**Kick-off: left and right wheel drive modules for a robot vacuum cleaner**

We supply a large maker of household robots, which is starting a new low, round cleaner. It needs a pair of wheel drive modules, delivered ready to screw in and plug in. Volume is 100,000 pairs a year. The maker reviews its suppliers every year, so left and right should share every piece that handedness doesn't force apart.

**What it must do**
- The cleaner weighs 2.6 kg, and each wheel carries 12 N.
- Drive at 0.25 m/s or more under normal load, with 0.73 N m available at each wheel for obstacles.
- Climb a 15 mm door sill.
- Follow the floor through at least 24 mm of wheel travel, pressing with at least 4 N throughout. On level floor the cleaner must sit at its set ride height, not float.
- Report wheel rotation and direction on two channels, with at least 200 pulses per wheel turn on each.
- Signal when a wheel hangs free, so that the cleaner can stop.

**What it fits**
- The chassis mounting plane is 24 mm above the floor.
- Each module takes three 3 mm screws. From the front outboard one, the second is 45 mm rearward. The third is 66.2 mm rearward and 33.2 mm inboard on the right module, and 4.2 mm forward and 53.9 mm inboard on the left.
- Room per module is 140 mm long, 85 mm wide including connectors and lead bends, and 56 mm above the mounting plane.
- The cleaner's own harness crosses the top of each module.
- The 14.4 V pack feeds the main board, which pulses the motors at 12 V and limits each to 1 A. The pair may draw 9 W when running. Connection is by one eight-way, 2 mm pitch latching plug per module.

**Other needs**
- The pair weighs no more than 450 g.
- It works indoors, in dust, hair and carpet fibre.
- A worn wheel can be replaced without opening the gears.

---

**What the sill and the floor ask for**

The 15 mm sill sets the torque. A 65 mm wheel meets its edge 57° round from the bottom, so lifting 12 N takes 12 × 0.0325 × sin 57° = 0.33 N m. The required 0.73 N m leaves room for carpet and drag.

The mounting plane limits the wheel. An 80 mm wheel standing 24 mm below it would reach 56 mm above, the whole height allowed, with no roof over it. A 50 mm wheel would meet the sill at 66°, which is harder to grip. At 65 mm the raised tyre reaches 41 mm, and fender, stop and roof fit within 50.5 mm.

The spring must press with more than 4 N but well under 12 N. The cleaner's weight then pushes the wheel onto an upper stop, which fixes the ride height.

**Folding the drive beside the wheel**

Motor, gears and wheel in one line would need 32.6 mm of motor, 9 mm of encoder and plug, 15.5 mm of gearing, 19 mm of wheel, 9 mm of mounting lugs and 3.6 mm of walls. That is 89 mm against 85. I put motor and wheel side by side on the same face of a flat gearbox, 54 mm apart. The module is then about 78 mm wide including the first bend of the leads.

**Letting the gearbox be the suspension arm**

A vertical slide is the obvious alternative. With 27 mm of travel inside 56 mm of height, its shoe can be at most 29 mm long. A 10 N tyre pull acts about 65 mm below the raised shoe and loads each end with 10 × 65 / 29 = 22 N. At a friction of 0.2 that makes 9 N of drag, more than the spring's push, so the slide would stick.

The gearbox therefore swings on a 4 mm pin ahead of the motor, with the axle 73.5 mm from the pivot. It moves from 32.5° to 9.5° below horizontal, giving 73.5 × (sin 32.5° − sin 9.5°) = 27.4 mm of travel. The raised tyre stands 24.1 mm below the mounting plane.

**A spring that presses evenly**

An extension spring runs along the roof from a horn on the gear cover to a post beside the wheel arch. It has 51 coils of 0.7 mm wire, 5.6 mm outside, for a rate of about 0.40 N/mm. Stretched by 32.8 mm at full drop it pulls 13.1 N, and by 41 mm at the top, 16.4 N. The horn's lever shrinks meanwhile from 21.4 to 18.9 mm. At the tyre this gives 13.1 × 21.4 / 62 = 4.5 N when dropped and 16.4 × 18.9 / 72.5 = 4.3 N when raised. The arm's own weight brings both to about 5 N.

A leading pivot has a drawback: forward pull tries to swing the wheel down and jack the cleaner up. That takes (12 − 5) × 72.5 / 44.6 = 11.4 N. At a friction of 0.8 the tyre slips at 9.6 N, so the arm stays on its stop, though a very grippy floor, above 11.4 / 12 = 0.95, would use up the margin. The tyre's grip must be measured, and the pivot lowered if it comes near that.

**Four spur stages from a small brushed motor**

A 365-size motor gives 5 mN m at 5,400 rpm and 16 mN m at the 1 A limit. A worm would save stages, but at an efficiency near 0.4 it would deliver 0.016 × 62.4 × 0.4 = 0.40 N m, too little.

Spur stages of 12:30, 14:38, 13:41 and 12:35 give 62.4 to 1. At an assumed efficiency of 0.73 the wheel gets 0.23 N m rated and 0.73 N m peak. It turns at 87 rpm, or 0.29 m/s.

Module grows from 0.5 to 0.8 as torque rises. The last mesh carries 0.73 / 0.014 = 52 N over a 6 mm face. That puts about 35 MPa on the roots of the third gear's pinion, so this gear is glass-filled PA6. The motor pinion, second gear and output gear are acetal and the first gear is PA6, so every mesh pairs acetal with nylon. The three intermediate gears run on fixed 2.5 mm steel pins.

**Carrying the wheel close to its bearing**

A 688 ball bearing sits partly inside the wheel, its centre 7.9 mm from the tyre's. A bronze bush steadies the axle's tail 16.3 mm further out. From the 12 N wheel load the bearing takes 12 × (7.9 + 16.3) / 16.3 = 18 N and the bush 6 N. At peak torque the last mesh adds about 14 N on the bearing and 41 N on the bush.

The steel axle drives through two hexagons: its 10 mm head in the output gear, and a 7 mm one in the wheel. The washer seats on the end of the smaller hexagon, so the lock nut clamps steel and not plastic that creeps.

**Sensing rotation and a hanging wheel**

An eight-pole magnet on the motor's rear shaft passes over two Hall switches on a round FR4 board soldered to the motor. The model has the bare board, not yet the switches. Four pulses a motor turn make 4 × 62.4 = 250 a wheel turn on each channel.

A finger on the gear case stops the drop at the end of a roof slot and presses a long-stroke microswitch there. The switch trips 0.8 mm before the stop, at a lever of about 20 mm, so it closes in the last 2.3° of the drop. It keeps 0.5 mm of travel in reserve, and the stop takes the impact.

Six wires leave the board and two the switch, all ending in the eight-way plug. The bundle leaves the arm 24 mm from the pivot on the right module and 28 mm on the left, where 23° of swing moves it 10 to 11 mm, so the loom needs that much slack.

**Shaping the pieces for moulding**

At this volume the bodies are injection moulded. Housing, gear case and cover are ABS and exist in two hands; all other pieces are common. The housing has 1.8 mm walls, 1.4 mm beside the top of the raised tyre, opens downward and needs two slides. Case and cover draw straight along the axles in two-plate moulds. The wheel and cap are ABS, and a TPE tyre is moulded over the wheel onto six keys. Its two rows of 24 blocks are staggered, so that each can hook on a sill.

Axle and pivot pin are cold headed; the axle is also hardened and its journals ground. Motor, magnet, bearing, bush, gear pins, switch, connectors and fasteners are bought.

**Building it and changing a wheel**

1. Press the bearing into the case and stake it.
2. Screw in the motor, already fitted with pinion, board and magnet.
3. Set the pins, gears and axle, grease, and close the cover, its bush already pressed in, with six screws.
4. Fit wheel, washer, nut and cap.
5. Lift the arm into the housing from below, and fit the pivot pin and its E-clip.
6. Snap in the switch, hook on the spring and plug in the loom.

To change a wheel, unscrew the module from the chassis, unplug the loom from the main board and the encoder board, unhook the spring, take off the E-clip, pull the pivot pin and take out the arm. Then prise off the cap and undo the nut. The gearbox stays shut.

**Check against the brief**

- Wheel load of 12 N: met by bearing and bush, with 18 + 14 = 32 N against a static rating near 600 N, and 47 / (4 × 3.2) = 3.7 MPa against about 10 MPa for oiled bronze; the wheel's lean under load is to be tested.
- Speed: met, 0.29 m/s.
- Peak torque: not shown. The calculated 0.73 N m has no margin, and is missed if the efficiency falls below 0.73. It must be measured; if short, the speed in hand allows a ratio of up to about 73.
- 15 mm sill: torque suffices, 0.33 of 0.73 N m; grip on the edge is to be tested. Friction alone would need tan 57° = 1.5, so the tread blocks must hook, and be recut deeper if they don't.
- Travel: met, 27.4 mm. Floor pressure: met at rest and driving forward, at least 4.3 N from the spring alone; missed in hard reverse, when the tyre's pull lifts the wheel and, at full drop and a friction of 0.8, leaves 5 × 62 / (62 + 0.8 × 72) = 2.6 N. Before release, pivot, arm and spring must be worked out anew, unless the buyer accepts 2.6 N in reverse.
- Ride height: met, 24.1 mm on the stop, up to a friction of 0.95.
- Pulses: 250, met once the Hall switches are on the board. Hanging signal: met, in the last 2.3°.
- Mounting screws and plug: met, with the second lug 45 mm rearward, the third 66.2 mm rearward and 33.2 mm inboard (right) or 4.2 mm forward and 53.9 mm inboard (left), and eight ways at 2 mm. Posts, pins and a barbed blade on the roof guide the cleaner's harness.
- Room: met, about 129 × 78 × 50.5 mm, with the spring's horn swung forward at the top of the travel.
- Power: 2 × 0.35 A × 12 V plus 0.4 W for sensors = 8.8 W, too close to 9 W to call met until the running current is measured at no more than 0.358 A per motor.
- Mass: met on estimate, 380 g for the pair against 450 g, to be weighed.
- Shared pieces: met; only three mouldings are handed.
- Wheel change: met, but module and arm must come out first.
- Dust and hair: to be tested. There are no rubbing seals, only the cover's spigot, the bearing's shields and the wheel overhanging the bearing boss.

Two weak spots remain. The raised hub cap clears the housing panel by 3.0 mm, while load, creep and pivot play may lean the wheel by an estimated 2.9 mm. That leaves too little, so before release the panel must move inboard or the arm be stiffened. And the gear pins' seats must lie within a 0.19 mm position zone, so I have the seats measured on first shots and the moulds' core pins tuned until they do. That correction is made in the moulds, and the model keeps the seats at their nominal places with the zone as their tolerance.

Three changes are still missing from the model: it lacks the Hall switches, has the panel and arm that leave only 0.1 mm beside the leaning wheel, and has the pivot, arm and spring that leave 2.6 N in hard reverse.

design.py (build123d, millimetres) builds the pieces and their assembly, and ends with product, the parts list, where each made piece names the folder of its shop programs. Its other words: bodies: what moves as one, the first standing still; cables: drawn only; show: about six seconds of the product at work; stands: false if it is held, hung or bolted down; mounted: what a wall, door or bench holds; set: formed after fitting; part_of: the larger machine; carries: the load of its use; yearly: how many are made in a year; spec: the ratings, loads, sizes and flows of such a product; tolerances: datums, sizes and fits that matter, by piece. Part 1 of 2:

FILE: design.py
"""Left and right drive wheel modules of a robot vacuum cleaner.

Module frame (right-hand module): x rearward along the housing's lower edge, y up in the
cleaner, z inboard along the axles, zero just inside the lower front corner of the inboard panel.
Arm frame: zero on the pivot, x toward the wheel. Pieces on the arm keep the module's z.
"""
import functools
import math

from build123d import *


DRAFT, RIB_DRAFT, SHUT_OFF, LEAD_IN, ROOT_R = 1, 0.6, 3.2, 0.3, 0.5
UP, INBOARD = Vector(0, 1, 0), Vector(0, 0, 1)
CENTRE = [(0, 0)]
STANDING = (Align.CENTER, Align.CENTER, Align.MIN)

# Suspension
PIVOT = Vector(-38, 20.5)
ARM_LENGTH, ARM_DROP, ARM_SWING = 73.5, 32.5, 23  # the swing gives 27 mm of stroke
ARM = Pos(PIVOT) * Rot(0, 0, -ARM_DROP)
MOTOR_AT, WHEEL_AT = Vector(19.5, -2), Vector(ARM_LENGTH, 0)
PIVOT_D, PIVOT_BORE, PIVOT_BOSS_D, PIVOT_BOSS_TOP = 4, 4.2, 8, 6.1
PIVOT_HEAD_D, PIVOT_HEAD_H, PIVOT_GRIP, PIVOT_LENGTH = 7, 1.4, 51.8, 53.5
CLIP_GROOVE_D, CLIP_GROOVE_W = 3.2, 0.65  # DIN 6799 3.2

# Housing
WALL, DECK, EDGE_R = 1.8, 36, 0.7
PANEL_LENGTH, LEDGE, STEP_X = 68, 0.7, 0.3
PANEL_Z = 2.2  # the panel's outer face; the room behind it lets the loaded wheel lean inboard
REAR_X, REAR_FACETS = 70.5, (-6, -34)
BAY_Z, FAR_Z = 8.5, -43.5
THRUST_Z, THRUST_REACH = -41.2, 4.5  # pad round the pivot that keeps the arm off the outboard wall
NOSE_R, NOSE_FOOT, BROW_X, BROW_SLANT, CHIN_X = 6.5, 10, -33, 28, (-37, -28)
FRONT_X = PIVOT.X - NOSE_R
ARCH_AT, ARCH_R, ARCH_LEAN, ARCH_FAR_Z = Vector(34, 13.5), 37, 12, -33.8
ARCH_WALL = 1.4  # beside the raised tyre
OPENING_AT, OPENING_R, OPENING_ARC = Vector(-18.6, 15.6), 15.1, (4, 148)
OPENING_FOOT, OPENING_KNEE = (-38.1, -2.5), (-37.3, 13.5)
DOME_AT, DOME_R, DOME_Z = Vector(-18, 24), 17, (3.7, -12)
WINDOW_AT, WINDOW = (-33.6, -17.5), (5.2, 12)  # in the brow
SILL_X, SILL_T, SILL_Y = -36.3, 2.2, (26.5, 31)
LUG_D, LUG_H, LUG_FLOOR, LUG_HOLE, LUG_POCKET = 8.6, 8, 2, 3.3, 5.8
REAR_LUG, PANEL_LUG = (75.2, -15), (4.8, 5.7)  # (x, z): the first on the right housing, the second on the left
FAR_LUGS = [(9, -48.2), (54, -48.2)]
GUIDE_TOP, GUIDE_D, GUIDE_PINS = 48.5, 2.1, [(-3.9, -5.5), (-2.9, -15.6)]
BLADE_AT, BLADE, BARB = (-7.2, 1.5), (3, 5), (0.7, 4)
ROOF_BOSS_AT, ROOF_BOSS_D, ROOF_BOSS_TOP = (-12.4, 4.6), 6, 44.5
RECESS, RECESS_DEPTH = (8.5, 3), 1.3
WEDGE_AT, WEDGE, WEDGE_TOP, WEDGE_BEVEL = (-19.2, 2), (4.5, 2), 46, 2.6
SADDLE_AT, SADDLE, SADDLE_TOP = (8, -20.5), (20, 1.6), 45.5
STUD_AT, STUD, STUD_TOP = (47.5, -31.5), (3, 1.6), 50
STOP_RIB, STOP_RIB_Z = (1.6, 29.6), -17.9

# Spring, its horn and the drop switch
# The horn's lever shortens as the spring stretches, so that the tyre presses with 5 N, the arm's weight included, over the
# whole stroke. On its upper stop the tyre then slips before its pull can jack the cleaner up, which takes 11.5 N.
HORN_AT, POST_AT, POST_FOOT = Vector(-36, 42), Vector(44.5, 39.5), 12  # the necks' faces that look toward each other
NECK, HOOK_LIP, HOOK_GAP, HOOK_HEAD = 3, 1.6, 2, 2
HORN_BACK, HORN_FRONT = [(-32, 33), (HORN_AT.X, 40)], [(-37.5, 28)]
FINGER_X, FINGER_TOP, FINGER_Z, SLOT_FRONT_X, SLOT_PLAY = -27, 43, -27.4, -41.5, 0.7
TOE, HEEL = (-39.5, 23), [(-22, 20.5), (-22, 25), (FINGER_X, 29)]  # the feet of finger and horn
SPRING_WIRE, SPRING_D, SPRING_COILS, SPRING_HOOK = 0.7, 5.6, 51, 10
SPRING_FREE = (SPRING_COILS + 1) * SPRING_WIRE + 2 * SPRING_HOOK
# D2HW switch. From its base the plunger stands at 11.2 free, trips at 10.4 +-0.2 and bottoms at 9.1
SWITCH, BOOT, PLUNGER_D, PLUNGER_Z = (7, 5.3, 13.3), (3.2, 1.5), 1.7, -2.65
PLUNGER_FREE, PLUNGER_PRESSED, TAGS_Z, TAG_LENGTH = 11.2, 9.6, (-4.58, 0.5, 4.58), 3.5  # common, open and closed tag
CRADLE_T, CRADLE_PITCH, CRADLE_H, CRADLE_LIP, CRADLE_PLAY = 1.5, 4.8, 2, 0.8, 0.25
SWITCH_AT = Vector(FINGER_X + PLUNGER_PRESSED - SWITCH[0], DECK + CRADLE_H + SWITCH[1] / 2, -23)
CATCH_T, CATCH_W, CATCH_H, CATCH_NOSE, CATCH_BARB = (1.55, 1.4), 4, CRADLE_H + SWITCH[1] + CRADLE_PLAY, 1.8, 0.5
CATCH_PLANES = [Plane((SWITCH_AT.X + SWITCH[0] / 2, DECK, SWITCH_AT.Z + way * (SWITCH[2] + CRADLE_PLAY) / 2), INBOARD * way, (-way, 0, 0))
                for way in (1, -1)]
GRIP_AT, GRIP, GRIP_H, GRIP_SLOT = (-28.6, -14.6), (2.4, 1.5), 3.4, 0.8  # fork that grips the switch's leads

# Gear case and cover
CASE_R, CASE_WALL = 17.5, 1.9
WAIST_AT, WAIST_R, WAIST_BLEND = Vector(37, -30), 14, 12
FACE_Z, FLOOR_Z, RIM_Z = -23, -25, -37.3
LID_Z, COVER_Z, EAR_Z, BOSSES_Z, SPIGOT_PLAY = -36.7, -38.5, -40.3, -40.6, 0.25
FENDER_R, FENDER_WALL, FENDER_ARC, FENDER_TOP = 35.4, 1.6, (38.5, 210), -7
SKIRT_END, SKIRT_Z, LIP, LIP_ARC = 70, -31.3, 1.1, 2.5
FENDER_RIB, FENDER_RIB_ARC = 0.7, (43.5, 45.5)
SCREWS_AT = [(62.5, 14.5), (64.6, -15.1), (28, 13), (39, -13.3), (7, -9.3), (91.6, 0)]
SCREW_BOSS_D, SCREW_PILOT, SCREW_HOLE = 4.8, 1.8, 2.6
DOWEL_D, DOWEL_LENGTH, DOWEL_HOLE_DEPTH, DOWEL_PLAY, DOWEL_SLOT = 2.5, 3, 11, 0.06, 0.4
DOWEL_R, DOWEL_ANGLE = 18.2, 60  # about the axle
GEAR_PIN_D, GEAR_PIN_LENGTH, GEAR_PIN_PRESS, GEAR_PIN_PLAY = 2.5, 16, 0.04, 0.2  # tight in the case, a slip fit in the cover
PIN_HOLE_LIMITS = [-0.035, 0.035]  # of the pins' seats and the gears' bores
PIN_SEAT_POSITION = 0.19  # the zone in which each pin's seat lies, held by tuning the moulds' core pins
PAD_D, PAD_PLAY, PIN_CAP, PIN_END_PLAY = 5, 0.2, (4.4, 1.2), 0.4
BEARING_BORE, BEARING_D, BEARING_W = 8, 16, 5  # 688 ball bearing
INNER_RING_D, BEARING_Z, BEARING_BOSS_D = 10.6, -23.5, 20.4
STAKES, STAKE_R, STAKE_HEAD, STAKE_LUG = 4, 9.7, (2.4, 4, 0.8), (1.2, 4, 1.6)  # as staked and as moulded
BUSH_BORE, BUSH_D, BUSH_W, BUSH_Z, BUSH_BOSS_D = 4, 7, 4, -39.3, 11
CRUSH_RIBS, CRUSH_RIB_W, CRUSH_RIB_SHARE = 6, 0.6, 0.55  # the share of the seat's depth that they take
CRUSH, SEAT_PLAY = 0.2, 0.02  # interference on the ribs and play between them
KEEPER_D, KEEPER_Z = 3.6, -31.6

# Gear train: (module, pinion teeth, wheel teeth) from the motor on
STAGES = [(0.5, 12, 30), (0.5, 14, 38), (0.6, 13, 41), (0.8, 12, 35)]
SHIFT, BACKLASH, PRESSURE_ANGLE = 0.3, 0.2, 20  # shift and backlash in modules
FIRST_ANGLE, THIRD_ANGLE = -15, 188  # of the first gear from the motor, and of the third from the wheel
UPPER, LOWER = (-26, -30), (-30.7, -35.3)  # the two levels on which the wheels run
THIRD_Z, LAST = -29.6, (-30.2, -36.2)  # inner face of the third wheel, and the level of the wider last stage
GEAR_BORE, GEAR_HUB_D, GEAR_WEB, GEAR_RIM = GEAR_PIN_D + 0.06, 5.4, 1.6, 1.7
PINION_PRESS = 0.06  # it only centres the pinion: the flat drives it
SLEEVE_D, OUTPUT_HUB_D, SOCKET_HUB_D, SOCKET_RECESS_D = INNER_RING_D, 11.2, 15.6, 12.6
CENTRE_EASE = 0.07  # more than two gears can close in by the play of their bores
CENTRES = [m * (pinion + wheel) / 2 + CENTRE_EASE for m, pinion, wheel in STAGES]
RATIO = math.prod(wheel / pinion for _, pinion, wheel in STAGES)

# Axle
AXLE_D, TAIL_D = BEARING_BORE + 0.005, BUSH_BORE - 0.08  # k5 in the 688 bearing; a free fit in the bush, which the cover sets a little off line
HEAD_AF, DRIVE_AF, DRIVE_D = 10, 7, 7.9  # the drive hexagon's corners pass through the bearing
OUTPUT_PRESS, WHEEL_PRESS = 0.05, 0.08
THREAD_D, THREAD_PITCH, THREAD_END_Z = 4, 0.7, -10.5  # M4
TAIL_Z, HEAD_Z, DRIVE_Z, TIP_Z = -38.8, (-34.7, -31.9), (-18.7, -11.2), -4.7
WASHER = (4.3, 9, 0.8)  # ISO 7089 M4; it seats on the drive hexagon's end, so that the nut clamps only steel

# Wheel
TYRE_R, TYRE_Z, SHOULDER = 32.5, (-5.3, -21), 2.6
TREAD_DEPTH, TREAD_BLOCKS, TREAD_GAP, TREAD_FLANK = 2, 24, 5.5, 0.6
RIM_R, BEAD_R, FLANGE_R, WHEEL_Z, WHEEL_WALL = 29.2, 29, 30.5, (-4.1, -22), 1.8
CAP_R, CAP_GAP, CAP_SEAT_Z, CAP_CROWN_Z = 23.3, 0.8, -5.6, -2.8
CAP_RING_R, CAP_GROOVE = 6.2, (0.9, 0.8)
WEB_Z, WEB_R, HUB_D = DRIVE_Z[1] - 0.1, 19, 13
SPOKES, SPOKE_T, SPOKE_ROOT_Z, SPOKE_Z = 12, 1.5, CAP_SEAT_Z - 1, -17
KEYS, KEY_W, KEY_H = 6, 2, 0.8
SNAP_X, SNAP_Y, SNAP, SNAP_BARB, SNAP_NOSE = 15, 8, (1.15, 4), 0.45, 2
TYRE_MID, HUB_MID = sum(TYRE_Z) / 2, (WEB_Z + BEARING_Z + BEARING_W) / 2

# Motor (365 size), encoder and plugs
MOTOR_D, MOTOR_LENGTH, FLUX_RING_D = 27.7, 32.6, 28.7
MOTOR_BOSS_D, MOTOR_HOLES, SHAFT_D, SHAFT_FLAT = 10, 16, 2.3, 0.3  # RS-365 face
MOTOR_BACK_Z = FACE_Z + MOTOR_LENGTH
MOTOR_TAG_R, MOTOR_TAG_ANGLE, TAG_HOLE = 12, 135, 2.1
BOARD_R, BOARD_T, BOARD_Z, BOARD_HOLE = 15, 1.2, 11.2, 4
TAB_LENGTH, TAB_WIDTH, TAB_ANGLE = 22.5, 16.5, 171
MAGNET_D, MAGNET_T, MAGNET_Z, MAGNET_HUB_D = 19.5, 2.4, 14.2, 6.5
MAGNET_PLAY = 0.05  # the magnet slides over a flat to its shoulder and is glued
SOCKET_X, SOCKET, SOCKET_PITCH = 19, (3.8, 12, 5), 1.5  # JST ZH, six ways
BOARD_PLUG, BOARD_PLUG_Z, BOARD_PLUG_GRIP = (2.6, 9.4, 5), 1.2, 0.06
PLUG, PLUG_PITCH, WIRE_D = (17, 4.4, 9), 2, 1  # HY 2.0, eight ways
PLUG_RIB, LATCH_RECESS = (1.2, 1.2), (9, 0.3, 4.4)

LIES_AT, LIES_TURNED = Vector(31, 13, 45.8), Vector(9.7, -23, -34.3)
MODULES = {side: Pos(hand * LIES_AT.X, hand * LIES_AT.Y, LIES_AT.Z) * Rot(LIES_TURNED.X, hand * LIES_TURNED.Y, hand * LIES_TURNED.Z)
           for side, hand in (("right", 1), ("left", -1))}
SIDES = list(MODULES)
PLUG_AT = {"right": Plane((21.4, -11.5, 3.5), (0.77, 0.62, -0.16), (0.47, -0.38, 0.8)).location,
           "left": Plane((8.7, -19.5, 7), (-0.2, 0.69, 0.7), (0.94, 0.33, -0.05)).location}
# The loom's way from the board to its plug: (point, direction, spacing of the wires)
LOOM = {"right": [((-32, 12, 22.8), (0.6, -0.8, -0.1), 1.2), ((-20.7, 4, 20.9), (0.92, -0.35, -0.15), 1.15),
                  ((-6, 0, 18), (0.92, -0.27, -0.3), 1.05), ((5.5, -3.5, 11), (0.7, -0.3, -0.65), 0.6),
                  ((14, -7.5, 2), (0.75, -0.5, -0.4), 0.9)],
        "left": [((-31.5, 11, 22.8), (0.55, -0.83, -0.1), 0.85), ((-21.8, -1.9, 20.9), (0.7, -0.7, -0.15), 0.7),
                 ((-11, -9.5, 17), (0.76, -0.52, -0.4), 0.65), ((-2, -16, 10.5), (0.75, -0.5, -0.42), 0.65)]}
# The switch's two leads, round its end, through the fork, down the brow and up past the board's tab:
# (point, step to the second lead, direction)
TAG_END = SWITCH_AT + (SWITCH[0] + TAG_LENGTH - 0.5, 0, TAGS_Z[1])
SWITCH_LEADS = [(TAG_END, (0, 0, TAGS_Z[0] - TAGS_Z[1]), (0.6, -0.35, 1)), ((-12.4, 38.4, -17.6), (1.4, 0.4, -0.6), (-0.1, -0.3, 1)),
                ((-16.8, 37, -13.9), (0.6, 1.1, 0.3), (-1, -0.05, 0)), ((GRIP_AT[0], 36.8, GRIP_AT[1]), (0, 1.05, 0), (-1, 0, 0)),
                ((-39.8, 28.6, -4), (-1.1, -0.5, 0), (-0.1, -0.15, 1))]
OVER_TAB = [((-38, 27.4, 13), (-0.9, -0.7, 0), (0.3, -0.2, 1)), ((-34.4, 22.5, 23), (-1, -0.6, 0), (0.35, -0.75, 0.55))]

# Motor at 12 V: N m rated and at the driver's 1 A limit, rpm under load; four spur stages
MOTOR_RATED, MOTOR_PEAK, MOTOR_RPM, EFFICIENCY = 0.005, 0.016, 5400, 0.73
WHEEL_RATED, WHEEL_PEAK = (round(torque * RATIO * EFFICIENCY, 2) for torque in (MOTOR_RATED, MOTOR_PEAK))
MOTOR_NAME = "RS-365 brushed DC motor 12 V 3 W, 5400 rpm, double shaft"
SWITCH_NAME = "sealed long-stroke microswitch D2HW-A201D, 12 V 2 A"
BLACK, IVORY = "#26282b plastic", "#e6dcc0 plastic"
WIRE_COLOURS = ["#9a5a40", "#b5323a", "#1c1c1c", "#2f7a55", "#24507a", "#e8e8e0", "#d8bc48", "#d8bc48"]


def polar(radius, angle):
    return Vector(radius, 0).rotate(Axis.Z, angle)


def heading(start, end):
    return math.degrees(math.atan2((end - start).Y, (end - start).X))


def shaft_places():
    """Motor, three cluster gears and wheel, in the arm frame."""
    first = MOTOR_AT + polar(CENTRES[0], FIRST_ANGLE)
    third = WHEEL_AT + polar(CENTRES[3], THIRD_ANGLE)
    span = (third - first).length
    aside = math.degrees(math.acos((CENTRES[1] ** 2 + span ** 2 - CENTRES[2] ** 2) / (2 * CENTRES[1] * span)))
    return [MOTOR_AT, first, first + polar(CENTRES[1], heading(first, third) + aside), third, WHEEL_AT]


def shaft_turns():
    """The angle of each shaft at which its teeth lie in the gaps of the one before."""
    turns = [0]
    for (_, pinion, wheel), start, end in zip(STAGES, SHAFTS, SHAFTS[1:]):
        line = heading(start, end)
        turns.append(line + 180 + 180 / wheel - (turns[-1] - line) * pinion / wheel)
    return turns


def lean(height, angle=DRAFT):
    return height * math.tan(math.radians(angle))


SHAFTS = shaft_places()
ON_SHAFT = [ARM * Pos(at) * Rot(0, 0, turn) for at, turn in zip(SHAFTS, shaft_turns())]
MOTOR_TAPS = [polar(MOTOR_HOLES / 2, turn) for turn in (90, -90)]
MOTOR_SCREWS_AT = [MOTOR_AT + tap.rotate(Axis.Z, TAB_ANGLE) for tap in MOTOR_TAPS]
DOWELS_AT = [WHEEL_AT + polar(DOWEL_R, turn) for turn in (DOWEL_ANGLE, -DOWEL_ANGLE)]
GEAR_PIN_END = FACE_Z - GEAR_PIN_LENGTH
ON_MOTOR = ARM * Pos(MOTOR_AT) * Rot(0, 0, TAB_ANGLE)
ON_SOCKET = ON_MOTOR * Pos(SOCKET_X, 0, BOARD_Z + BOARD_T)
WHEEL_RAISED = PIVOT + polar(ARM_LENGTH, ARM_SWING - ARM_DROP)
PIVOT_HEAD_Z = FAR_Z + lean(PIVOT.Y - PIVOT_HEAD_D / 2)
SPRING_Z = (RIM_Z + EAR_Z) / 2
LOOP_R = (SPRING_D - SPRING_WIRE) / 2
LOOP_REACH = NECK + SPRING_D / 2 - math.sqrt((LOOP_R - SPRING_WIRE / 2) ** 2 - (NECK / 2) ** 2)  # each loop bears on its neck's corners
SPRING_FROM, SPRING_TO = HORN_AT + (-LOOP_REACH, 0, SPRING_Z), POST_AT + (LOOP_REACH, 0, SPRING_Z)
SPRING_LENGTH = (SPRING_TO - SPRING_FROM).length
# (radius, z) from the rim's bore along the back of the dished web to the hub
WHEEL_INSIDE = [(RIM_R - WHEEL_WALL, WHEEL_Z[1]), (BEAD_R - WHEEL_WALL, CAP_SEAT_Z - 1.4), (CAP_R - 0.3, CAP_SEAT_Z - 1.4),
                (WEB_R + 1, WEB_Z - WHEEL_WALL), (HUB_D / 2, WEB_Z - WHEEL_WALL)]


# ---------------------------------------------------------------- features

def drafted(sketch, way, angle=RIB_DRAFT, mode=Mode.ADD):
    """Extrudes a sketch along a vector, narrowing by the draft angle."""
    for face in sketch.faces():
        prism = Solid.extrude(face, way)
        sides = [f for f in prism.faces() if abs(f.normal_at().dot(way.normalized())) < 1e-6]
        add(prism.draft(sides, Plane(face.center(), z_dir=way), angle), mode=mode)


def boss(places, d, z0, z1, angle=RIB_DRAFT, mode=Mode.ADD):
    """Round bosses along z, d across at z0 and narrowing toward z1."""
    with BuildSketch(Plane.XY.offset(z0)) as section:
        with Locations(*places):
            Circle(d / 2)
    if angle:
        drafted(section.sketch, INBOARD * (z1 - z0), angle, mode)
    else:
        extrude(section.sketch, z1 - z0, dir=INBOARD, mode=mode)


def bore(places, d, z0, z1, angle=0, lead_in=0):
    """Holes along z with their mouth at z0."""
    boss(places, d, z0, z1, angle, Mode.SUBTRACT)
    if lead_in:
        boss(places, d + 2 * lead_in, z0, z0 + math.copysign(1.5 * lead_in, z1 - z0), 45, Mode.SUBTRACT)


def ribbed_seat(at, d, z0, z1):
    """A seat with its mouth at z0 for a ring of diameter d, which is pressed in between crush ribs."""
    inward = math.copysign(1, z1 - z0)
    rib_top = z1 + CRUSH_RIB_SHARE * (z0 - z1)
    with BuildSketch(Plane.XY.offset(z1)) as section:
        with Locations(at):
            Circle((d + SEAT_PLAY) / 2)
            with PolarLocations((d - CRUSH) / 2, CRUSH_RIBS):
                Rectangle(CRUSH + SEAT_PLAY, CRUSH_RIB_W, align=(Align.MIN, Align.CENTER), mode=Mode.SUBTRACT)
    extrude(section.sketch, rib_top - z1, dir=INBOARD, mode=Mode.SUBTRACT)
    bore([at], d + SEAT_PLAY, rib_top, z0, -DRAFT)
    bore([at], d + SEAT_PLAY + 2 * LEAD_IN, z0, z0 + inward * 1.5 * LEAD_IN, 45)


def turned(points, mode=Mode.ADD, rounded=()):
    """Revolves an outline of (radius, z) about z; rounded: the numbers of the corners that get a fillet."""
    with BuildSketch(Plane.XZ) as section:
        Polygon(*points, align=None)
        if rounded:
            fillet([section.vertices().sort_by_distance(points[k])[0] for k in rounded], ROOT_R)
    revolve(section.sketch, Axis.Z, mode=mode)


def hexagon(across_flats, z0, z1, angle=0, mode=Mode.ADD):
    with BuildSketch(Plane.XY.offset(z0)) as section:
        RegularPolygon(across_flats / 2, 6, major_radius=False)
    if angle:
        drafted(section.sketch, INBOARD * (z1 - z0), angle, mode)
    else:
        extrude(section.sketch, z1 - z0, dir=INBOARD, mode=mode)


def level(y):
    """The housing's plan at a height; its sketch coordinates are (x, z)."""
    return Plane.XZ.offset(-y)


def mirrored(part, plane):
    with BuildPart() as other_hand:
        add(part)
        mirror(about=plane, mode=Mode.REPLACE)
    return other_hand.part


# ---------------------------------------------------------------- housing

@functools.cache
def housing_body(inset):
    """The housing's skin, or with an inset of one wall the room inside it."""
    top, deck = ARCH_AT.Y + ARCH_R + 1, DECK - inset
    with BuildPart() as body:
        with BuildSketch(level(0)) as plan:
            Polygon((FRONT_X, FAR_Z), (PANEL_LENGTH, FAR_Z), (REAR_X, REAR_FACETS[1]), (REAR_X, REAR_FACETS[0]),
                    (PANEL_LENGTH, PANEL_Z), (STEP_X, PANEL_Z), (STEP_X, BAY_Z), (FRONT_X, BAY_Z), align=None)
            if inset:
                offset(amount=-inset, kind=Kind.INTERSECTION)
        drafted(plan.sketch, UP * top, DRAFT)
        # Side view: nose, slanted brow, deck and wheel arch
        brow = BROW_X + lean(inset, 45 - BROW_SLANT / 2)
        shoulder = ARCH_AT.Y + math.sqrt(ARCH_R ** 2 - (REAR_X - ARCH_AT.X) ** 2)
        with BuildSketch() as side:
            Polygon((FRONT_X, 0), (REAR_X, 0), (REAR_X, shoulder), (ARCH_AT.X, deck), (brow, deck),
                    (brow - lean(deck - PIVOT.Y, BROW_SLANT), PIVOT.Y), (FRONT_X, PIVOT.Y), align=None)
            with Locations(PIVOT):
                Circle(NOSE_R - inset)
            with Locations(Pos(ARCH_AT) * Rot(0, 0, -90)):
                Circle(ARCH_R - inset)
        extrude(side.sketch, -FAR_Z + 1, both=True, mode=Mode.INTERSECT)
        # End view: above the deck only the arch stands, and it leans in
        near, far = PANEL_Z - lean(DECK) - LEDGE - EDGE_R - min(inset, ARCH_WALL), ARCH_FAR_Z + inset
        with BuildSketch(Plane.YZ) as end:
            Polygon((deck, near), (top, near - lean(top - deck, ARCH_LEAN)), (top, BAY_Z), (deck, BAY_Z), align=None)
            Polygon((deck, FAR_Z), (top, FAR_Z), (top, far + lean(top - deck)), (deck, far), align=None)
        extrude(end.sketch, REAR_X, dir=(1, 0, 0), mode=Mode.SUBTRACT)
        # Dome over the motor
        with BuildSketch(Plane.YZ.offset(DOME_AT.X)) as dome:
            crown, slope = DOME_AT.Y + DOME_R - inset, lean(DOME_R, 2 * DRAFT)
            Polygon((DOME_AT.Y, DOME_Z[1] + inset - slope), (crown, DOME_Z[1] + inset),
                    (crown, DOME_Z[0] - inset), (DOME_AT.Y, DOME_Z[0] - inset + slope), align=None)
        revolve(dome.sketch.rotate(Axis(DOME_AT, INBOARD), -60), Axis(DOME_AT, INBOARD), 120)
        # Rounded edges: both corners of the bay's step, the creases at the deck, both rims of the arch, and the panel's rear edge
        rim_y = ARCH_AT.Y + ARCH_R - inset
        rounded = [(STEP_X - inset, DECK / 2, BAY_Z - inset), (ARCH_AT.X, deck, PANEL_Z - lean(DECK) - inset), (DOME_AT.X, deck, BAY_Z - inset),
                   (STEP_X - inset, deck, BAY_Z / 2 - inset), (ARCH_AT.X, rim_y, near - lean(rim_y - deck, ARCH_LEAN)), (ARCH_AT.X, rim_y, far)]
        if not inset:
            rounded += [(STEP_X, DECK / 2, PANEL_Z), (PANEL_LENGTH, ARCH_AT.Y, PANEL_Z)]
        fillet([body.edges().sort_by_distance(at)[0] for at in rounded], EDGE_R)
    return body.part


@functools.cache
def housing_room():
    """The room inside the housing, less the thrust pad."""
    foot = PIVOT.Y - THRUST_REACH
    with BuildPart() as room:
        add(housing_body(WALL))
        with BuildSketch(level(foot)) as pad:
            with Locations((PIVOT.X + THRUST_REACH, THRUST_Z + lean(foot))):
                Rectangle(2 * NOSE_R, WALL, align=Align.MAX)
        drafted(pad.sketch, UP * (DECK - foot), -DRAFT, Mode.SUBTRACT)
    return room.part


@functools.cache
def wall_openings():
    """The arch in which the motor rises, and the chin under the nose: both open toward the lower edge."""
    with BuildPart() as openings:
        with BuildSketch(Plane.XY.offset(BAY_Z)):
            with Locations(Pos(OPENING_AT) * Rot(0, 0, -90)):
                Circle(OPENING_R)
            Polygon((OPENING_FOOT[0], 0), (OPENING_FOOT[1], 0), *(OPENING_AT + polar(OPENING_R, angle) for angle in OPENING_ARC),
                    OPENING_KNEE, align=None)
        extrude(amount=2 * WALL, both=True)
        with BuildSketch():
            Polygon((FRONT_X - WALL, 0), (CHIN_X[1], 0), (CHIN_X[0], NOSE_FOOT), (FRONT_X - WALL, NOSE_FOOT), align=None)
        extrude(amount=WALL - FAR_Z, both=True)
    return openings.part


@functools.cache
def roof_openings():
    """The brow's window, the horn's slot, and the finger's, whose rear end stops the dropping arm."""
    rear, spread = FINGER_X + lean(DECK), SLOT_PLAY + lean(DECK)
    with BuildPart() as openings:
        with BuildSketch(level(0)) as slots:
            for z0, z1 in ((THRUST_Z, RIM_Z + spread), (FINGER_Z - spread, FACE_Z + spread)):
                Polygon((SLOT_FRONT_X, z0), (rear, z0), (rear, z1), (SLOT_FRONT_X, z1), align=None)
            with Locations(WINDOW_AT):
                Rectangle(*WINDOW)
        drafted(slots.sketch, UP * (DECK + 1), DRAFT)
        add(housing_body(0), mode=Mode.INTERSECT)
    return openings.part


def at_switch_ends(*profile):
    """A profile at each end of the drop switch, with sides that lean enough for the mould to shut on them."""
    height = CATCH_H + CATCH_NOSE + WALL
    with BuildPart() as pair:
        with BuildSketch(*CATCH_PLANES) as sides:
            Polygon(*profile, align=None)
        extrude(sides.sketch, CATCH_W, both=True)
        with BuildSketch(Plane(CATCH_PLANES[0].origin - UP * WALL)) as front:
            Trapezoid(CATCH_W, height, 90 - SHUT_OFF, align=(Align.CENTER, Align.MIN))
        extrude(front.sketch, 2 * SWITCH[2], both=True, mode=Mode.INTERSECT)
    return pair.part


def under_catches():
    """The windows through which the core forms the catches' barbs."""
    top = -2 * CATCH_BARB
    return at_switch_ends((0, -WALL), (0, CATCH_H), (top, CATCH_H), (top - lean(CATCH_H + WALL, SHUT_OFF), -WALL))


def lugs_of(side):
    """Each mounting lug's place and the angle at which it points from its wall."""
    return [(REAR_LUG, 0) if side == "right" else (PANEL_LUG, 90), *((at, -90) for at in FAR_LUGS)]


def mounting_lugs(side):
    """Mounting lugs, counterbored for 3 mm thread-forming screws."""
    for at, angle in lugs_of(side):
        with BuildSketch(level(0)) as lug:
            with Locations(Location(at, angle)):
                Circle(LUG_D / 2)
                Rectangle(LUG_D / 2 + 1.4, LUG_D, align=(Align.MAX, Align.CENTER))
            if at == PANEL_LUG:
                with Locations((at[0], at[1] + LUG_D / 4)):
                    Rectangle(at[0] + 0.5, at[1] + LUG_D / 4 + 1, align=Align.MAX)
        with BuildPart(mode=Mode.PRIVATE) as block:
            drafted(lug.sketch, UP * LUG_H, DRAFT)
            fillet(block.edges().group_by(Axis.Y)[-1].filter_by(GeomType.LINE, reverse=True), ROOT_R)
        add(block.part)
        with BuildSketch(level(LUG_FLOOR)) as pocket:
            with Locations(at):
                Circle(LUG_POCKET / 2)
        drafted(pocket.sketch, UP * (LUG_H - LUG_FLOOR), -DRAFT, Mode.SUBTRACT)
        with BuildSketch(level(0)) as hole:
            with Locations(at):
                Circle(LUG_HOLE / 2)
        extrude(hole.sketch, LUG_FLOOR, dir=UP, mode=Mode.SUBTRACT)


def under_barb():
    """The room under the blade's barb, which a side core forms."""
    with BuildPart() as room:
        with BuildSketch(Plane.XY.offset(BLADE_AT[1] + BLADE[1] / 2)) as section:
            with Locations((BLADE_AT[0] + BLADE[0] / 2 - 0.1, DECK + 1)):
                Rectangle(BARB[0] + 1, GUIDE_TOP - BARB[1] - DECK - 1, align=Align.MIN)
        drafted(section.sketch, INBOARD * -BLADE[1], DRAFT)
    return room.part


def hook_notch():
    with BuildSketch(Plane.XY.offset(SPRING_Z)) as notch:
        with Locations(POST_AT + (NECK, 0)):
            Rectangle(NECK, HOOK_GAP, align=(Align.MIN, Align.CENTER))
    return notch.sketch


def harness_guides():
    """Harness guides on the roof: two pins, a barbed blade, a saddle, a stud, a boss and a wedge."""
    with BuildSketch(level(DECK)) as guides:
        with Locations(*GUIDE_PINS):
            Circle(GUIDE_D / 2)
        with Locations(BLADE_AT):
            Rectangle(*BLADE)
        with Locations((BLADE_AT[0] + BARB[0], BLADE_AT[1])):
            Rectangle(*BLADE)
    drafted(guides.sketch, UP * (GUIDE_TOP - DECK))
    add(under_barb(), mode=Mode.SUBTRACT)
    for at, size, top in ((SADDLE_AT, SADDLE, SADDLE_TOP), (STUD_AT, STUD, STUD_TOP), (WEDGE_AT, WEDGE, WEDGE_TOP)):
        with BuildSketch(level(DECK)) as fin:
            with Locations(at):
                Rectangle(*size)
        drafted(fin.sketch, UP * (top - DECK))
    chamfer(edges().filter_by(Axis.Z).sort_by_distance((WEDGE_AT[0] + WEDGE[0] / 2, WEDGE_TOP, WEDGE_AT[1]))[0], WEDGE_BEVEL)
    with BuildSketch(level(DECK - RECESS_DEPTH)) as recess:
        with Locations((ROOF_BOSS_AT[0], BAY_Z)):
            RectangleRounded(*RECESS, 1)
    extrude(recess.sketch, RECESS_DEPTH, dir=UP, mode=Mode.SUBTRACT)
    with BuildSketch(level(DECK - RECESS_DEPTH)) as roof_boss:
        with Locations(ROOF_BOSS_AT):
            Circle(ROOF_BOSS_D / 2)
    drafted(roof_boss.sketch, UP * (ROOF_BOSS_TOP - DECK + RECESS_DEPTH), DRAFT)
    fillet(edges(Select.LAST).group_by(Axis.Y)[-1], EDGE_R)
    with BuildSketch(level(ROOF_BOSS_TOP)) as pilot:
        with Locations(ROOF_BOSS_AT):
            Circle(ROOF_BOSS_D / 2 - WALL)
    drafted(pilot.sketch, UP * (DECK - ROOF_BOSS_TOP), mode=Mode.SUBTRACT)


def spring_post():
    # Spring post with its gusset and its notch for the hook
    with BuildSketch(level(DECK)) as post:
        with Locations((POST_AT.X, SPRING_Z)):
            Rectangle(POST_FOOT, NECK + 0.2, align=(Align.MIN, Align.CENTER))
    post_top, back = POST_AT.Y + HOOK_GAP / 2 + HOOK_HEAD, POST_AT.X + NECK + HOOK_LIP
    drafted(post.sketch, UP * (post_top - DECK))
    with BuildSketch(Plane.XY.offset(SPRING_Z)) as gusset:
        Polygon((POST_AT.X + POST_FOOT, DECK + 1), (POST_AT.X + POST_FOOT, post_top), (back - 0.5, post_top),
                (back, POST_AT.Y - HOOK_GAP), align=None)
    extrude(gusset.sketch, NECK, both=True, mode=Mode.SUBTRACT)
    extrude(hook_notch(), NECK, both=True, mode=Mode.SUBTRACT)


def switch_seat():
    # Two cradle ribs with a lip in front and a post behind the drop switch, two catches, and the fork for its leads
    front, base = FINGER_X + 0.1, SWITCH_AT.X + SWITCH[0]
    for x0, x1, height in ((front, SWITCH_AT.X - CRADLE_PLAY, CRADLE_LIP), (front, base + WALL, 0), (base, base + WALL, 0.75 * SWITCH[1])):
        with BuildSketch(level(DECK)) as ribs:
            with Locations(((x0 + x1) / 2, SWITCH_AT.Z)):
                with GridLocations(0, CRADLE_PITCH, 1, 2):
                    Rectangle(x1 - x0, CRADLE_T)
        drafted(ribs.sketch, UP * (CRADLE_H + height))
    add(at_switch_ends((0, 0), (CATCH_T[0], 0), (CATCH_T[1], CATCH_H + CATCH_NOSE), (0, CATCH_H + CATCH_NOSE),
                       (-CATCH_BARB, CATCH_H + CATCH_BARB), (-CATCH_BARB, CATCH_H), (0, CATCH_H)))
    with BuildSketch(level(DECK)) as fork:
        with Locations(GRIP_AT):
            with GridLocations(0, GRIP[1] + GRIP_SLOT, 1, 2):
                RectangleRounded(*GRIP, LEAD_IN)
    drafted(fork.sketch, UP * GRIP_H)
    chamfer(edges().filter_by(lambda e: abs(e.center().Y - DECK - GRIP_H) < 1e-6 and abs(e.center().X - GRIP_AT[0]) < GRIP[0]), 0.2)


@functools.cache
def housing(side):
    """A housing in the right-hand frame, with the lugs of the given side."""
    with BuildPart() as part:
        add(housing_body(0))
        mounting_lugs(side)
        harness_guides()
        spring_post()
        switch_seat()
        # Sill of the brow's window
        with BuildSketch(level(SILL_Y[0])) as sill:
            with Locations((SILL_X, FACE_Z + SLOT_PLAY + LEAD_IN)):
                Rectangle(SILL_T, WINDOW[1] - 1, align=(Align.CENTER, Align.MIN))
        drafted(sill.sketch, UP * (SILL_Y[1] - SILL_Y[0]))
        # Hollow, open below
        add(housing_room(), mode=Mode.SUBTRACT)
        for opening in (wall_openings(), roof_openings(), under_catches()):
            add(opening, mode=Mode.SUBTRACT)
        bore([PIVOT], PIVOT_BORE, FAR_Z, BAY_Z, lead_in=2 * LEAD_IN)
        # Upper stop: a rib across the arch that meets the fender over its back plate
        roof = ARCH_AT.Y + ARCH_R - WALL / 2
        with BuildSketch(level(roof)) as rib:
            with Locations((WHEEL_RAISED.X, STOP_RIB_Z)):
                Rectangle(*STOP_RIB)
        drafted(rib.sketch, UP * (WHEEL_RAISED.Y + FENDER_R - roof))
    return part.part


def make_right_housing():
    return housing("right")


def make_left_housing():
    return mirrored(housing("left"), Plane.YZ)


# ---------------------------------------------------------------- swing arm

def case_outline(inset, z):
    """Round ends about motor and wheel, with a waist in the lower side."""
    with BuildSketch(Plane.XY.offset(z)) as outline:
        SlotCenterPoint((MOTOR_AT + WHEEL_AT) / 2, WHEEL_AT, 2 * (CASE_R - inset))
        with Locations(WAIST_AT):
            Circle(WAIST_R + inset, mode=Mode.SUBTRACT)
        fillet(outline.vertices().sort_by_distance(WAIST_AT)[:2], WAIST_BLEND - inset)
    return outline.sketch


def fender_band(inner, outer, start, end, z):
    """A piece of a ring about the wheel."""
    with BuildSketch(Plane.XY.offset(z)) as band:
        with BuildLine():
            outside = CenterArc(WHEEL_AT, outer, start, end - start)
            inside = CenterArc(WHEEL_AT, inner, start, end - start)
            Line(inside @ 0, outside @ 0)
            Line(outside @ 1, inside @ 1)
        make_face()
    return band.sketch


def on_arm(*points):
    """Points of the module frame, as they lie on the dropped arm."""
    return [(Vector(point) - PIVOT).rotate(Axis.Z, ARM_DROP) for point in points]


@functools.cache
def gear_case(stake):
    """The right-hand case, with lugs of the given size round the bearing."""
    start, end = FENDER_ARC
    inner = FENDER_R - FENDER_WALL
    with BuildPart() as case:
        # Floor, with the fender's back plate and the finger that stops the dropping arm and presses the drop switch
        extrude(case_outline(0, FLOOR_Z), FACE_Z - FLOOR_Z, dir=INBOARD)
        extrude(fender_band(BEARING_BOSS_D / 2, inner + 0.5, start + 0.1, end - 0.1, FLOOR_Z), FACE_Z - FLOOR_Z, dir=INBOARD)
        with BuildSketch(Plane.XY.offset(FLOOR_Z)) as finger:
            Polygon(*on_arm(PIVOT, *HEEL, (FINGER_X, FINGER_TOP), (FINGER_X - NECK, FINGER_TOP), TOE), align=None)
        extrude(finger.sketch, FACE_Z - FLOOR_Z, dir=INBOARD)
        extrude(finger.sketch, FINGER_Z - FLOOR_Z, dir=INBOARD)
        # Wall round the gears
        drafted(case_outline(0, FLOOR_Z), INBOARD * (RIM_Z - FLOOR_Z))
        drafted(case_outline(CASE_WALL, FLOOR_Z), INBOARD * (RIM_Z - FLOOR_Z), -RIB_DRAFT, Mode.SUBTRACT)
        fillet(case.faces().sort_by_distance(MOTOR_AT + INBOARD * FLOOR_Z)[0].edges(), ROOT_R)
        # Fender, its skirt, and the lip and rib at its rear end
        for z, reach in ((FENDER_TOP, end), (SKIRT_Z, SKIRT_END)):
            drafted(fender_band(inner, FENDER_R, start, reach, FLOOR_Z) + fender_band(inner, FENDER_R + FENDER_RIB, *FENDER_RIB_ARC, FLOOR_Z)
                    + fender_band(inner, FENDER_R + LIP, start, start + LIP_ARC, FLOOR_Z), INBOARD * (z - FLOOR_Z))
        # Pivot tube: it bears on the pin at its inboard end
        boss(CENTRE, PIVOT_BOSS_D, FLOOR_Z, PIVOT_BOSS_TOP)
        boss(CENTRE, PIVOT_BOSS_D, FLOOR_Z, RIM_Z)
        bore(CENTRE, PIVOT_BORE, PIVOT_BOSS_TOP, RIM_Z, -0.5)
        # Motor seat
        bore([MOTOR_AT], MOTOR_BOSS_D + 0.1, FACE_Z, FLOOR_Z, lead_in=LEAD_IN)
        bore(MOTOR_SCREWS_AT, 2.9, FACE_Z, FLOOR_Z)
        # Seat of the 688 bearing: its outer ring lies between a shoulder and four heat-staked lugs
        boss([WHEEL_AT], BEARING_BOSS_D, FACE_Z, BEARING_Z + BEARING_W)
        ribbed_seat(WHEEL_AT, BEARING_D, BEARING_Z + BEARING_W, BEARING_Z)
        bore([WHEEL_AT], BEARING_D - 1.6, BEARING_Z, BEARING_Z - 0.4, 5)
        bore([WHEEL_AT], SLEEVE_D + 1.2, BEARING_Z, FLOOR_Z, 3)
        with BuildSketch(Plane(WHEEL_AT + INBOARD * (BEARING_Z + BEARING_W))) as lugs:
            with PolarLocations(STAKE_R, STAKES, 45):
                Rectangle(*stake[:2], align=(Align.MAX, Align.CENTER))
        drafted(lugs.sketch, INBOARD * stake[2], DRAFT)
        # Press seats of the gear pins: the motor's face closes the first, a cap each of the others
        boss(SHAFTS[1:4], PAD_D, FLOOR_Z, UPPER[0] + PAD_PLAY)
        boss(SHAFTS[2:4], PIN_CAP[0], FACE_Z, FACE_Z + PIN_CAP[1], 10)
        bore(SHAFTS[1:4], GEAR_PIN_D - GEAR_PIN_PRESS, UPPER[0] + PAD_PLAY, FACE_Z, lead_in=LEAD_IN)
        # Bosses for the cover's screws and dowels
        for z in (RIM_Z, FACE_Z):
            boss([*SCREWS_AT, *DOWELS_AT], SCREW_BOSS_D, FLOOR_Z, z)
        bore(SCREWS_AT, SCREW_PILOT, RIM_Z, FLOOR_Z - 2, 0.5, LEAD_IN)
        # Both dowels stand in slots that point at the third gear pin, so that case and cover may shrink unequally about it
        for grow, depth, angle in ((0, DOWEL_HOLE_DEPTH, RIB_DRAFT), (2 * LEAD_IN, 1.5 * LEAD_IN, 45)):
            with BuildSketch(Plane.XY.offset(RIM_Z)) as holes:
                with Locations(*(Location(at, heading(at, SHAFTS[3])) for at in DOWELS_AT)):
                    SlotCenterToCenter(DOWEL_SLOT, DOWEL_D + grow)
            drafted(holes.sketch, INBOARD * depth, angle, Mode.SUBTRACT)
    return case.part


def make_right_gear_case():
    return gear_case(STAKE_HEAD)


def make_left_gear_case():
    return mirrored(make_right_gear_case(), Plane.XZ)


@functools.cache
def make_right_gear_cover():
    # Closes the gears and carries the spring's horn
    slope = lean(FLOOR_Z - RIM_Z, RIB_DRAFT)
    neck, lip = HORN_AT.X - NECK, HORN_AT.X - NECK - HOOK_LIP
    low, high = HORN_AT.Y - HOOK_GAP / 2, HORN_AT.Y + HOOK_GAP / 2
    with BuildPart() as cover:
        extrude(case_outline(slope, COVER_Z), RIM_Z - COVER_Z, dir=INBOARD)
        boss([SCREWS_AT[-1], *DOWELS_AT], SCREW_BOSS_D + 0.8, COVER_Z, RIM_Z, 0)
        # Spigot that keeps dust out
        extrude(case_outline(CASE_WALL - slope + SPIGOT_PLAY, RIM_Z), LID_Z - RIM_Z, dir=INBOARD)
        chamfer(cover.edges().group_by(Axis.Z)[-1], LEAD_IN)
        bore([*SCREWS_AT, *DOWELS_AT], SCREW_BOSS_D + 0.6, LID_Z, RIM_Z)
        # Two dowels beside the axle set the bush in line with the ball bearing
        boss(DOWELS_AT, DOWEL_D - DOWEL_PLAY, RIM_Z, RIM_Z + DOWEL_LENGTH)
        chamfer(cover.edges().group_by(Axis.Z)[-1], LEAD_IN)
        # Pivot ear and horn
        with BuildSketch(Plane.XY.offset(EAR_Z)) as horn:
            Circle(PIVOT_BOSS_D / 2)
            Polygon(*on_arm(PIVOT + (0, -3), PIVOT + (8, -8), *HEEL, *HORN_BACK, (HORN_AT.X, high + HOOK_HEAD), (neck, high + HOOK_HEAD),
                            (lip, high + 1), (lip, high), (neck, high), (neck, low), (lip, low), *HORN_FRONT, TOE), align=None)
            fillet([horn.vertices().sort_by_distance(at)[0] for at in on_arm(*HORN_BACK, *HORN_FRONT)], NECK)
        extrude(horn.sketch, RIM_Z - EAR_Z, dir=INBOARD)
        bore(CENTRE, PIVOT_BORE, EAR_Z, RIM_Z, lead_in=LEAD_IN)
        # Blind seats of the gear pins and the bush
        boss(SHAFTS[1:4], PAD_D + 1, COVER_Z, BOSSES_Z, 10)
        for places, gear_end in ((SHAFTS[1:3], LOWER[1]), (SHAFTS[3:4], LAST[1])):
            boss(places, PAD_D, LID_Z, gear_end - PAD_PLAY)
            bore(places, GEAR_PIN_D + GEAR_PIN_PLAY, gear_end - PAD_PLAY, GEAR_PIN_END - PIN_END_PLAY, lead_in=LEAD_IN)
        boss([WHEEL_AT], BUSH_BOSS_D + 1, COVER_Z, BOSSES_Z, 20)
        boss([WHEEL_AT], BUSH_BOSS_D, LID_Z, BUSH_Z + BUSH_W)
        ribbed_seat(WHEEL_AT, BUSH_D, BUSH_Z + BUSH_W, BUSH_Z)
        # Post that keeps the pinion from walking off the motor's shaft
        boss([MOTOR_AT], KEEPER_D, LID_Z, KEEPER_Z, DRAFT)
        bore(SCREWS_AT, SCREW_HOLE, COVER_Z, RIM_Z)
    return cover.part


def make_left_gear_cover():
    return mirrored(make_right_gear_cover(), Plane.XZ)


def make_pivot_pin():
    r, groove = PIVOT_D / 2, CLIP_GROOVE_D / 2
    with BuildPart() as pin:
        turned([(0, -PIVOT_HEAD_H), (PIVOT_HEAD_D / 2, -PIVOT_HEAD_H), (PIVOT_HEAD_D / 2, 0), (r, 0),
                (r, PIVOT_GRIP), (groove, PIVOT_GRIP), (groove, PIVOT_GRIP + CLIP_GROOVE_W), (r, PIVOT_GRIP + CLIP_GROOVE_W),
                (r, PIVOT_LENGTH), (0, PIVOT_LENGTH)])
        ends = pin.edges().filter_by(GeomType.CIRCLE).sort_by(Axis.Z)
        chamfer([ends[0], ends[-1]], LEAD_IN)
    return pin.part


def make_spring():
    leg, bend = SPRING_HOOK + SPRING_WIRE / 2, SPRING_D / 2
    with BuildPart() as spring:
        with BuildLine(Plane.XZ) as hook:
            Line((LOOP_R, leg), (LOOP_R, bend))
            ThreePointArc((LOOP_R, bend), (0, bend - LOOP_R), (-LOOP_R, bend))
            Line((-LOOP_R, bend), (-LOOP_R, bend + LOOP_R))
        with BuildSketch(Plane.XY.offset(leg)) as wire:
            with Locations((LOOP_R, 0)):
                Circle(SPRING_WIRE / 2 - 0.01)
        sweep(wire.sketch, hook.line)
        mirror(about=Plane.XY.offset(SPRING_LENGTH / 2))
        inside, outside, last = SPRING_D / 2 - SPRING_WIRE, SPRING_D / 2, SPRING_LENGTH - SPRING_HOOK
        turned([(inside, SPRING_HOOK), (outside, SPRING_HOOK), (outside, last), (inside, last)])
    return spring.part


# ---------------------------------------------------------------- gears

def root_radius(module, teeth, shift):
    return module * (teeth / 2 - 1.25 + shift)


def toothed(module, teeth, shift, z0, z1):
    """Involute spur teeth with fully rounded roots between two levels, one tooth on +x."""
    pressure = math.radians(PRESSURE_ANGLE)
    base, root, tip = module * teeth / 2 * math.cos(pressure), root_radius(module, teeth, shift), module * (teeth / 2 + 1 + shift)
    at_base = (math.pi / 2 + 2 * shift * math.tan(pressure) - BACKLASH / 2) / teeth + math.tan(pressure) - pressure

    def flank(radius, centre, way):
        roll = math.acos(min(base / radius, 1))
        return polar(radius, centre + way * math.degrees(at_base - math.tan(roll) + roll))

    foot, pitch = max(base, root + 0.55 * module), 360 / teeth
    with BuildSketch(Plane.XY.offset(z0)) as outline:
        with BuildLine():
            for centre in (k * pitch for k in range(teeth)):
                for way in (-1, 1):
                    ThreePointArc(*(flank(radius, centre, way) for radius in (foot, (foot + tip) / 2, tip)))
                ThreePointArc(flank(tip, centre, -1), polar(tip, centre), flank(tip, centre, 1))
                ThreePointArc(flank(foot, centre, 1), polar(root, centre + pitch / 2), flank(foot, centre + pitch, -1))
        make_face()
    extrude(outline.sketch, z1 - z0, dir=INBOARD)


def gear_wheel(stage, outer_z, inner_z, hub_d):
    """The wheel of a stage, cored out from its outer face to a web."""
    module, _, teeth = STAGES[stage]
    toothed(module, teeth, -SHIFT, outer_z, inner_z)
    rim, web = root_radius(module, teeth, -SHIFT) - GEAR_RIM, inner_z + math.copysign(GEAR_WEB, outer_z - inner_z)
    turned([(hub_d / 2, outer_z), (rim, outer_z), (rim - 0.2, web), (hub_d / 2 + 0.2, web)], Mode.SUBTRACT, rounded=(2, 3))


def cluster_gear(stage, outer_z, inner_z, pinion_z):
    """The wheel of one stage in one piece with the pinion of the next."""
    module, teeth, _ = STAGES[stage + 1]
    with BuildPart() as gear:
        gear_wheel(stage, outer_z, inner_z, GEAR_HUB_D)
        toothed(module, teeth, SHIFT, inner_z, pinion_z)
        bore(CENTRE, GEAR_BORE, UPPER[0], min(outer_z, pinion_z), lead_in=LEAD_IN)
    return gear.part


def motor_shaft_section(oversize, z):
    with BuildSketch(Plane.XY.offset(z)) as section:
        Circle((SHAFT_D + oversize) / 2)
        with Locations(((SHAFT_D + oversize) / 2 - SHAFT_FLAT, 0)):
            Rectangle(SHAFT_D, SHAFT_D, align=(Align.MIN, Align.CENTER), mode=Mode.SUBTRACT)
    return section.sketch


def make_motor_pinion():
    module, teeth, _ = STAGES[0]
    top, bottom = UPPER[0] + 0.4, UPPER[1] - 0.6
    with BuildPart() as pinion:
        toothed(module, teeth, SHIFT, top, bottom)
        extrude(motor_shaft_section(-PINION_PRESS, top), bottom - top, dir=INBOARD, mode=Mode.SUBTRACT)
        bore(CENTRE, SHAFT_D + 2 * LEAD_IN, top, top - 0.7, 45)
    return pinion.part


def make_first_gear():
    return cluster_gear(0, UPPER[0], UPPER[1], LOWER[1])


def make_second_gear():
    return cluster_gear(1, LOWER[1], LOWER[0], UPPER[0])


def make_third_gear():
    # Glass-filled: a stalled wheel puts 35 MPa on the roots of its teeth
    return cluster_gear(2, UPPER[0], THIRD_Z, LAST[1])


def make_output_gear():
    with BuildPart() as gear:
        gear_wheel(3, LAST[1], LAST[0], SOCKET_HUB_D)
        boss(CENTRE, OUTPUT_HUB_D, LAST[0], FLOOR_Z - 0.4)
        boss(CENTRE, SLEEVE_D, FLOOR_Z - 0.4, BEARING_Z)
        # Room for the bush's boss, the socket of the axle's head, and the bore that is pressed onto its shank
        bore(CENTRE, SOCKET_RECESS_D, LAST[1], HEAD_Z[0], DRAFT)
        hexagon(HEAD_AF - OUTPUT_PRESS, *HEAD_Z, mode=Mode.SUBTRACT)
        hexagon(HEAD_AF + 2 * LEAD_IN, HEAD_Z[0], HEAD_Z[0] + 1.5 * LEAD_IN, 45, Mode.SUBTRACT)
        bore(CENTRE, AXLE_D - OUTPUT_PRESS, HEAD_Z[1], BEARING_Z, lead_in=LEAD_IN)
        bore(CENTRE, AXLE_D - OUTPUT_PRESS, HEAD_Z[1] + 3, BEARING_Z, -RIB_DRAFT)
    return gear.part


def make_axle():
    with BuildPart() as axle:
        boss(CENTRE, TAIL_D, TAIL_Z, HEAD_Z[0], 0)
        hexagon(HEAD_AF, *HEAD_Z)
        boss(CENTRE, AXLE_D, HEAD_Z[1], DRIVE_Z[0], 0)  # seat of the 688 bearing
        with BuildSketch(Plane.XY.offset(DRIVE_Z[0])):
            RegularPolygon(DRIVE_AF / 2, 6, major_radius=False)
            Circle(DRIVE_D / 2, mode=Mode.INTERSECT)
        extrude(amount=DRIVE_Z[1] - DRIVE_Z[0])
        boss(CENTRE, THREAD_D, DRIVE_Z[1], TIP_Z, 0)  # M4
        ends = axle.edges().filter_by(GeomType.CIRCLE).sort_by(Axis.Z)
        chamfer([ends[0], ends[-1]], LEAD_IN)
    return axle.part


# ---------------------------------------------------------------- wheel

def tyre_keys():
    """The keys on the rim that drive the tyre."""
    with BuildSketch(Plane.XY.offset(TYRE_Z[1])) as keys:
        with PolarLocations(RIM_R, KEYS):
            Rectangle(2 * KEY_H, KEY_W)
    return keys.sketch


def snap_places():
    return [Location((way * SNAP_X, y), 90 - way * 90) for way in (1, -1) for y in (SNAP_Y, -SNAP_Y)]


def wheel_spokes(thickness):
    """The spokes behind the dished web, at their root."""
    with BuildSketch(Plane.XY.offset(SPOKE_ROOT_Z)) as spokes:
        with PolarLocations(0, SPOKES // 2, 180 / SPOKES, 180):
            Rectangle(2 * (RIM_R - WHEEL_WALL) + 1, thickness)
    return spokes.sketch

def make_wheel():
    face, back = WHEEL_Z
    recess, foot = CAP_R + CAP_GAP, BEARING_Z + BEARING_W
    dish = [(0, WEB_Z), (WEB_R, WEB_Z), (CAP_R - 1.5, CAP_SEAT_Z)]
    with BuildPart() as wheel:
        drafted(wheel_spokes(SPOKE_T), INBOARD * (SPOKE_Z - SPOKE_ROOT_Z))
        turned([*dish, (0, CAP_SEAT_Z)], Mode.SUBTRACT)
        turned([*dish, (recess, CAP_SEAT_Z), (recess, face),
                (BEAD_R, TYRE_Z[0]), (RIM_R, TYRE_Z[1]), (FLANGE_R, TYRE_Z[1]), (FLANGE_R, back), *WHEEL_INSIDE,
                (HUB_D / 2 - 0.3, SPOKE_Z - 0.4), (SLEEVE_D / 2, foot), (0, foot)], rounded=(1, 10, 11, 12, 13))
        drafted(tyre_keys(), INBOARD * (TYRE_MID - TYRE_Z[1]))
        # Socket for the axle's hexagon, drafted both ways from its middle, so that it is tight from end to end
        for mouth in (WEB_Z, foot):
            hexagon(DRIVE_AF - WHEEL_PRESS, HUB_MID, mouth, -RIB_DRAFT, Mode.SUBTRACT)
        hexagon(DRIVE_AF + 2 * LEAD_IN, foot, foot + 1.5 * LEAD_IN, 45, Mode.SUBTRACT)
        # Windows for the cap's hooks
        with BuildSketch(Plane.XY.offset(WEB_Z)) as windows:
            with Locations(*snap_places()):
                Rectangle(SNAP[0] + 2 * SNAP_BARB, SNAP[1] + 0.4, align=(Align.MAX, Align.CENTER))
        extrude(windows.sketch, -WHEEL_WALL, dir=INBOARD, mode=Mode.SUBTRACT)
    return wheel.part


def make_tyre():
    near, far = TYRE_Z
    with BuildPart() as tyre:
        with BuildSketch(Plane.XZ):
            with BuildLine():
                bead, shoulder = (BEAD_R, near), (TYRE_R, near - SHOULDER)
                TangentArc(bead, shoulder, tangent=(1, -0.15))
                Polyline(shoulder, (TYRE_R, far + 0.6), (TYRE_R - 0.6, far), (RIM_R, far), bead)
            make_face()
        revolve(axis=Axis.Z)
        # Two rows of blocks, half a pitch apart; the gaps overlap, so that each block can hook on a sill
        for edge, turn in ((near, 0), (far, 180 / TREAD_BLOCKS)):
            with BuildSketch(Plane.XY.offset(TYRE_MID)) as gaps:
                with PolarLocations(TYRE_R - TREAD_DEPTH, TREAD_BLOCKS, turn):
                    Polygon((0, TREAD_FLANK - TREAD_GAP / 2), (TREAD_DEPTH, -TREAD_GAP / 2), (TREAD_DEPTH, TREAD_GAP / 2),
                            (0, TREAD_GAP / 2 - TREAD_FLANK), align=None)
            extrude(gaps.sketch, edge - TYRE_MID, dir=INBOARD, mode=Mode.SUBTRACT)
        drafted(tyre_keys(), INBOARD * (TYRE_MID - far), mode=Mode.SUBTRACT)
    return tyre.part


def make_hub_cap():
    catch, hollow = WEB_Z - WHEEL_WALL, SNAP_X - 1
    with BuildPart() as cap:
        with BuildSketch(Plane.XZ):
            with BuildLine():
                TangentArc((0, CAP_CROWN_Z), (CAP_R, WHEEL_Z[0]), tangent=(1, 0))
                Polyline((CAP_R, WHEEL_Z[0]), (CAP_R, CAP_SEAT_Z), (hollow, CAP_SEAT_Z), (THREAD_D, CAP_CROWN_Z - 1.4),
                         (0, CAP_CROWN_Z - 1.4), (0, CAP_CROWN_Z))
            make_face()
        revolve(axis=Axis.Z)
        with BuildSketch(Plane.XY.offset(CAP_CROWN_Z)):
            Circle(CAP_RING_R + CAP_GROOVE[0] / 2)
            Circle(CAP_RING_R - CAP_GROOVE[0] / 2, mode=Mode.SUBTRACT)
        extrude(amount=-CAP_GROOVE[1], mode=Mode.SUBTRACT)
        # Four snap hooks, whose 45 degree backs hold the cap on its seat and let go when it is prised
        with BuildSketch(Plane.XY.offset(CAP_SEAT_Z)) as arms:
            with Locations(*snap_places()):
                Rectangle(*SNAP, align=(Align.MAX, Align.CENTER))
        drafted(arms.sketch, INBOARD * (catch - SNAP_NOSE - CAP_SEAT_Z))
        with BuildSketch(Plane.XZ.offset(SNAP_Y), Plane.XZ.offset(-SNAP_Y)) as barbs:
            Polygon((SNAP_X - 0.5, catch + 0.5), (SNAP_X - 0.5, catch - SNAP_NOSE), (SNAP_X - 0.15, catch - SNAP_NOSE),
                    (SNAP_X + SNAP_BARB, catch - SNAP_BARB - 0.2), (SNAP_X + SNAP_BARB, catch - SNAP_BARB), align=None)
            mirror(about=Plane.YZ)
        extrude(barbs.sketch, SNAP[1] / 2 - 0.2, both=True)
    return cap.part


# ---------------------------------------------------------------- electrics

def make_encoder_board():
    with BuildPart() as board:
        with BuildSketch() as outline:
            Circle(BOARD_R)
            Rectangle(TAB_LENGTH, TAB_WIDTH, align=(Align.MIN, Align.CENTER))
            fillet(outline.vertices().filter_by(lambda v: v.X > 0), 1)
            Circle(BOARD_HOLE / 2, mode=Mode.SUBTRACT)
            with PolarLocations(MOTOR_TAG_R, 2, MOTOR_TAG_ANGLE):
                Circle(TAG_HOLE / 2, mode=Mode.SUBTRACT)
        extrude(amount=BOARD_T)
    return board.part
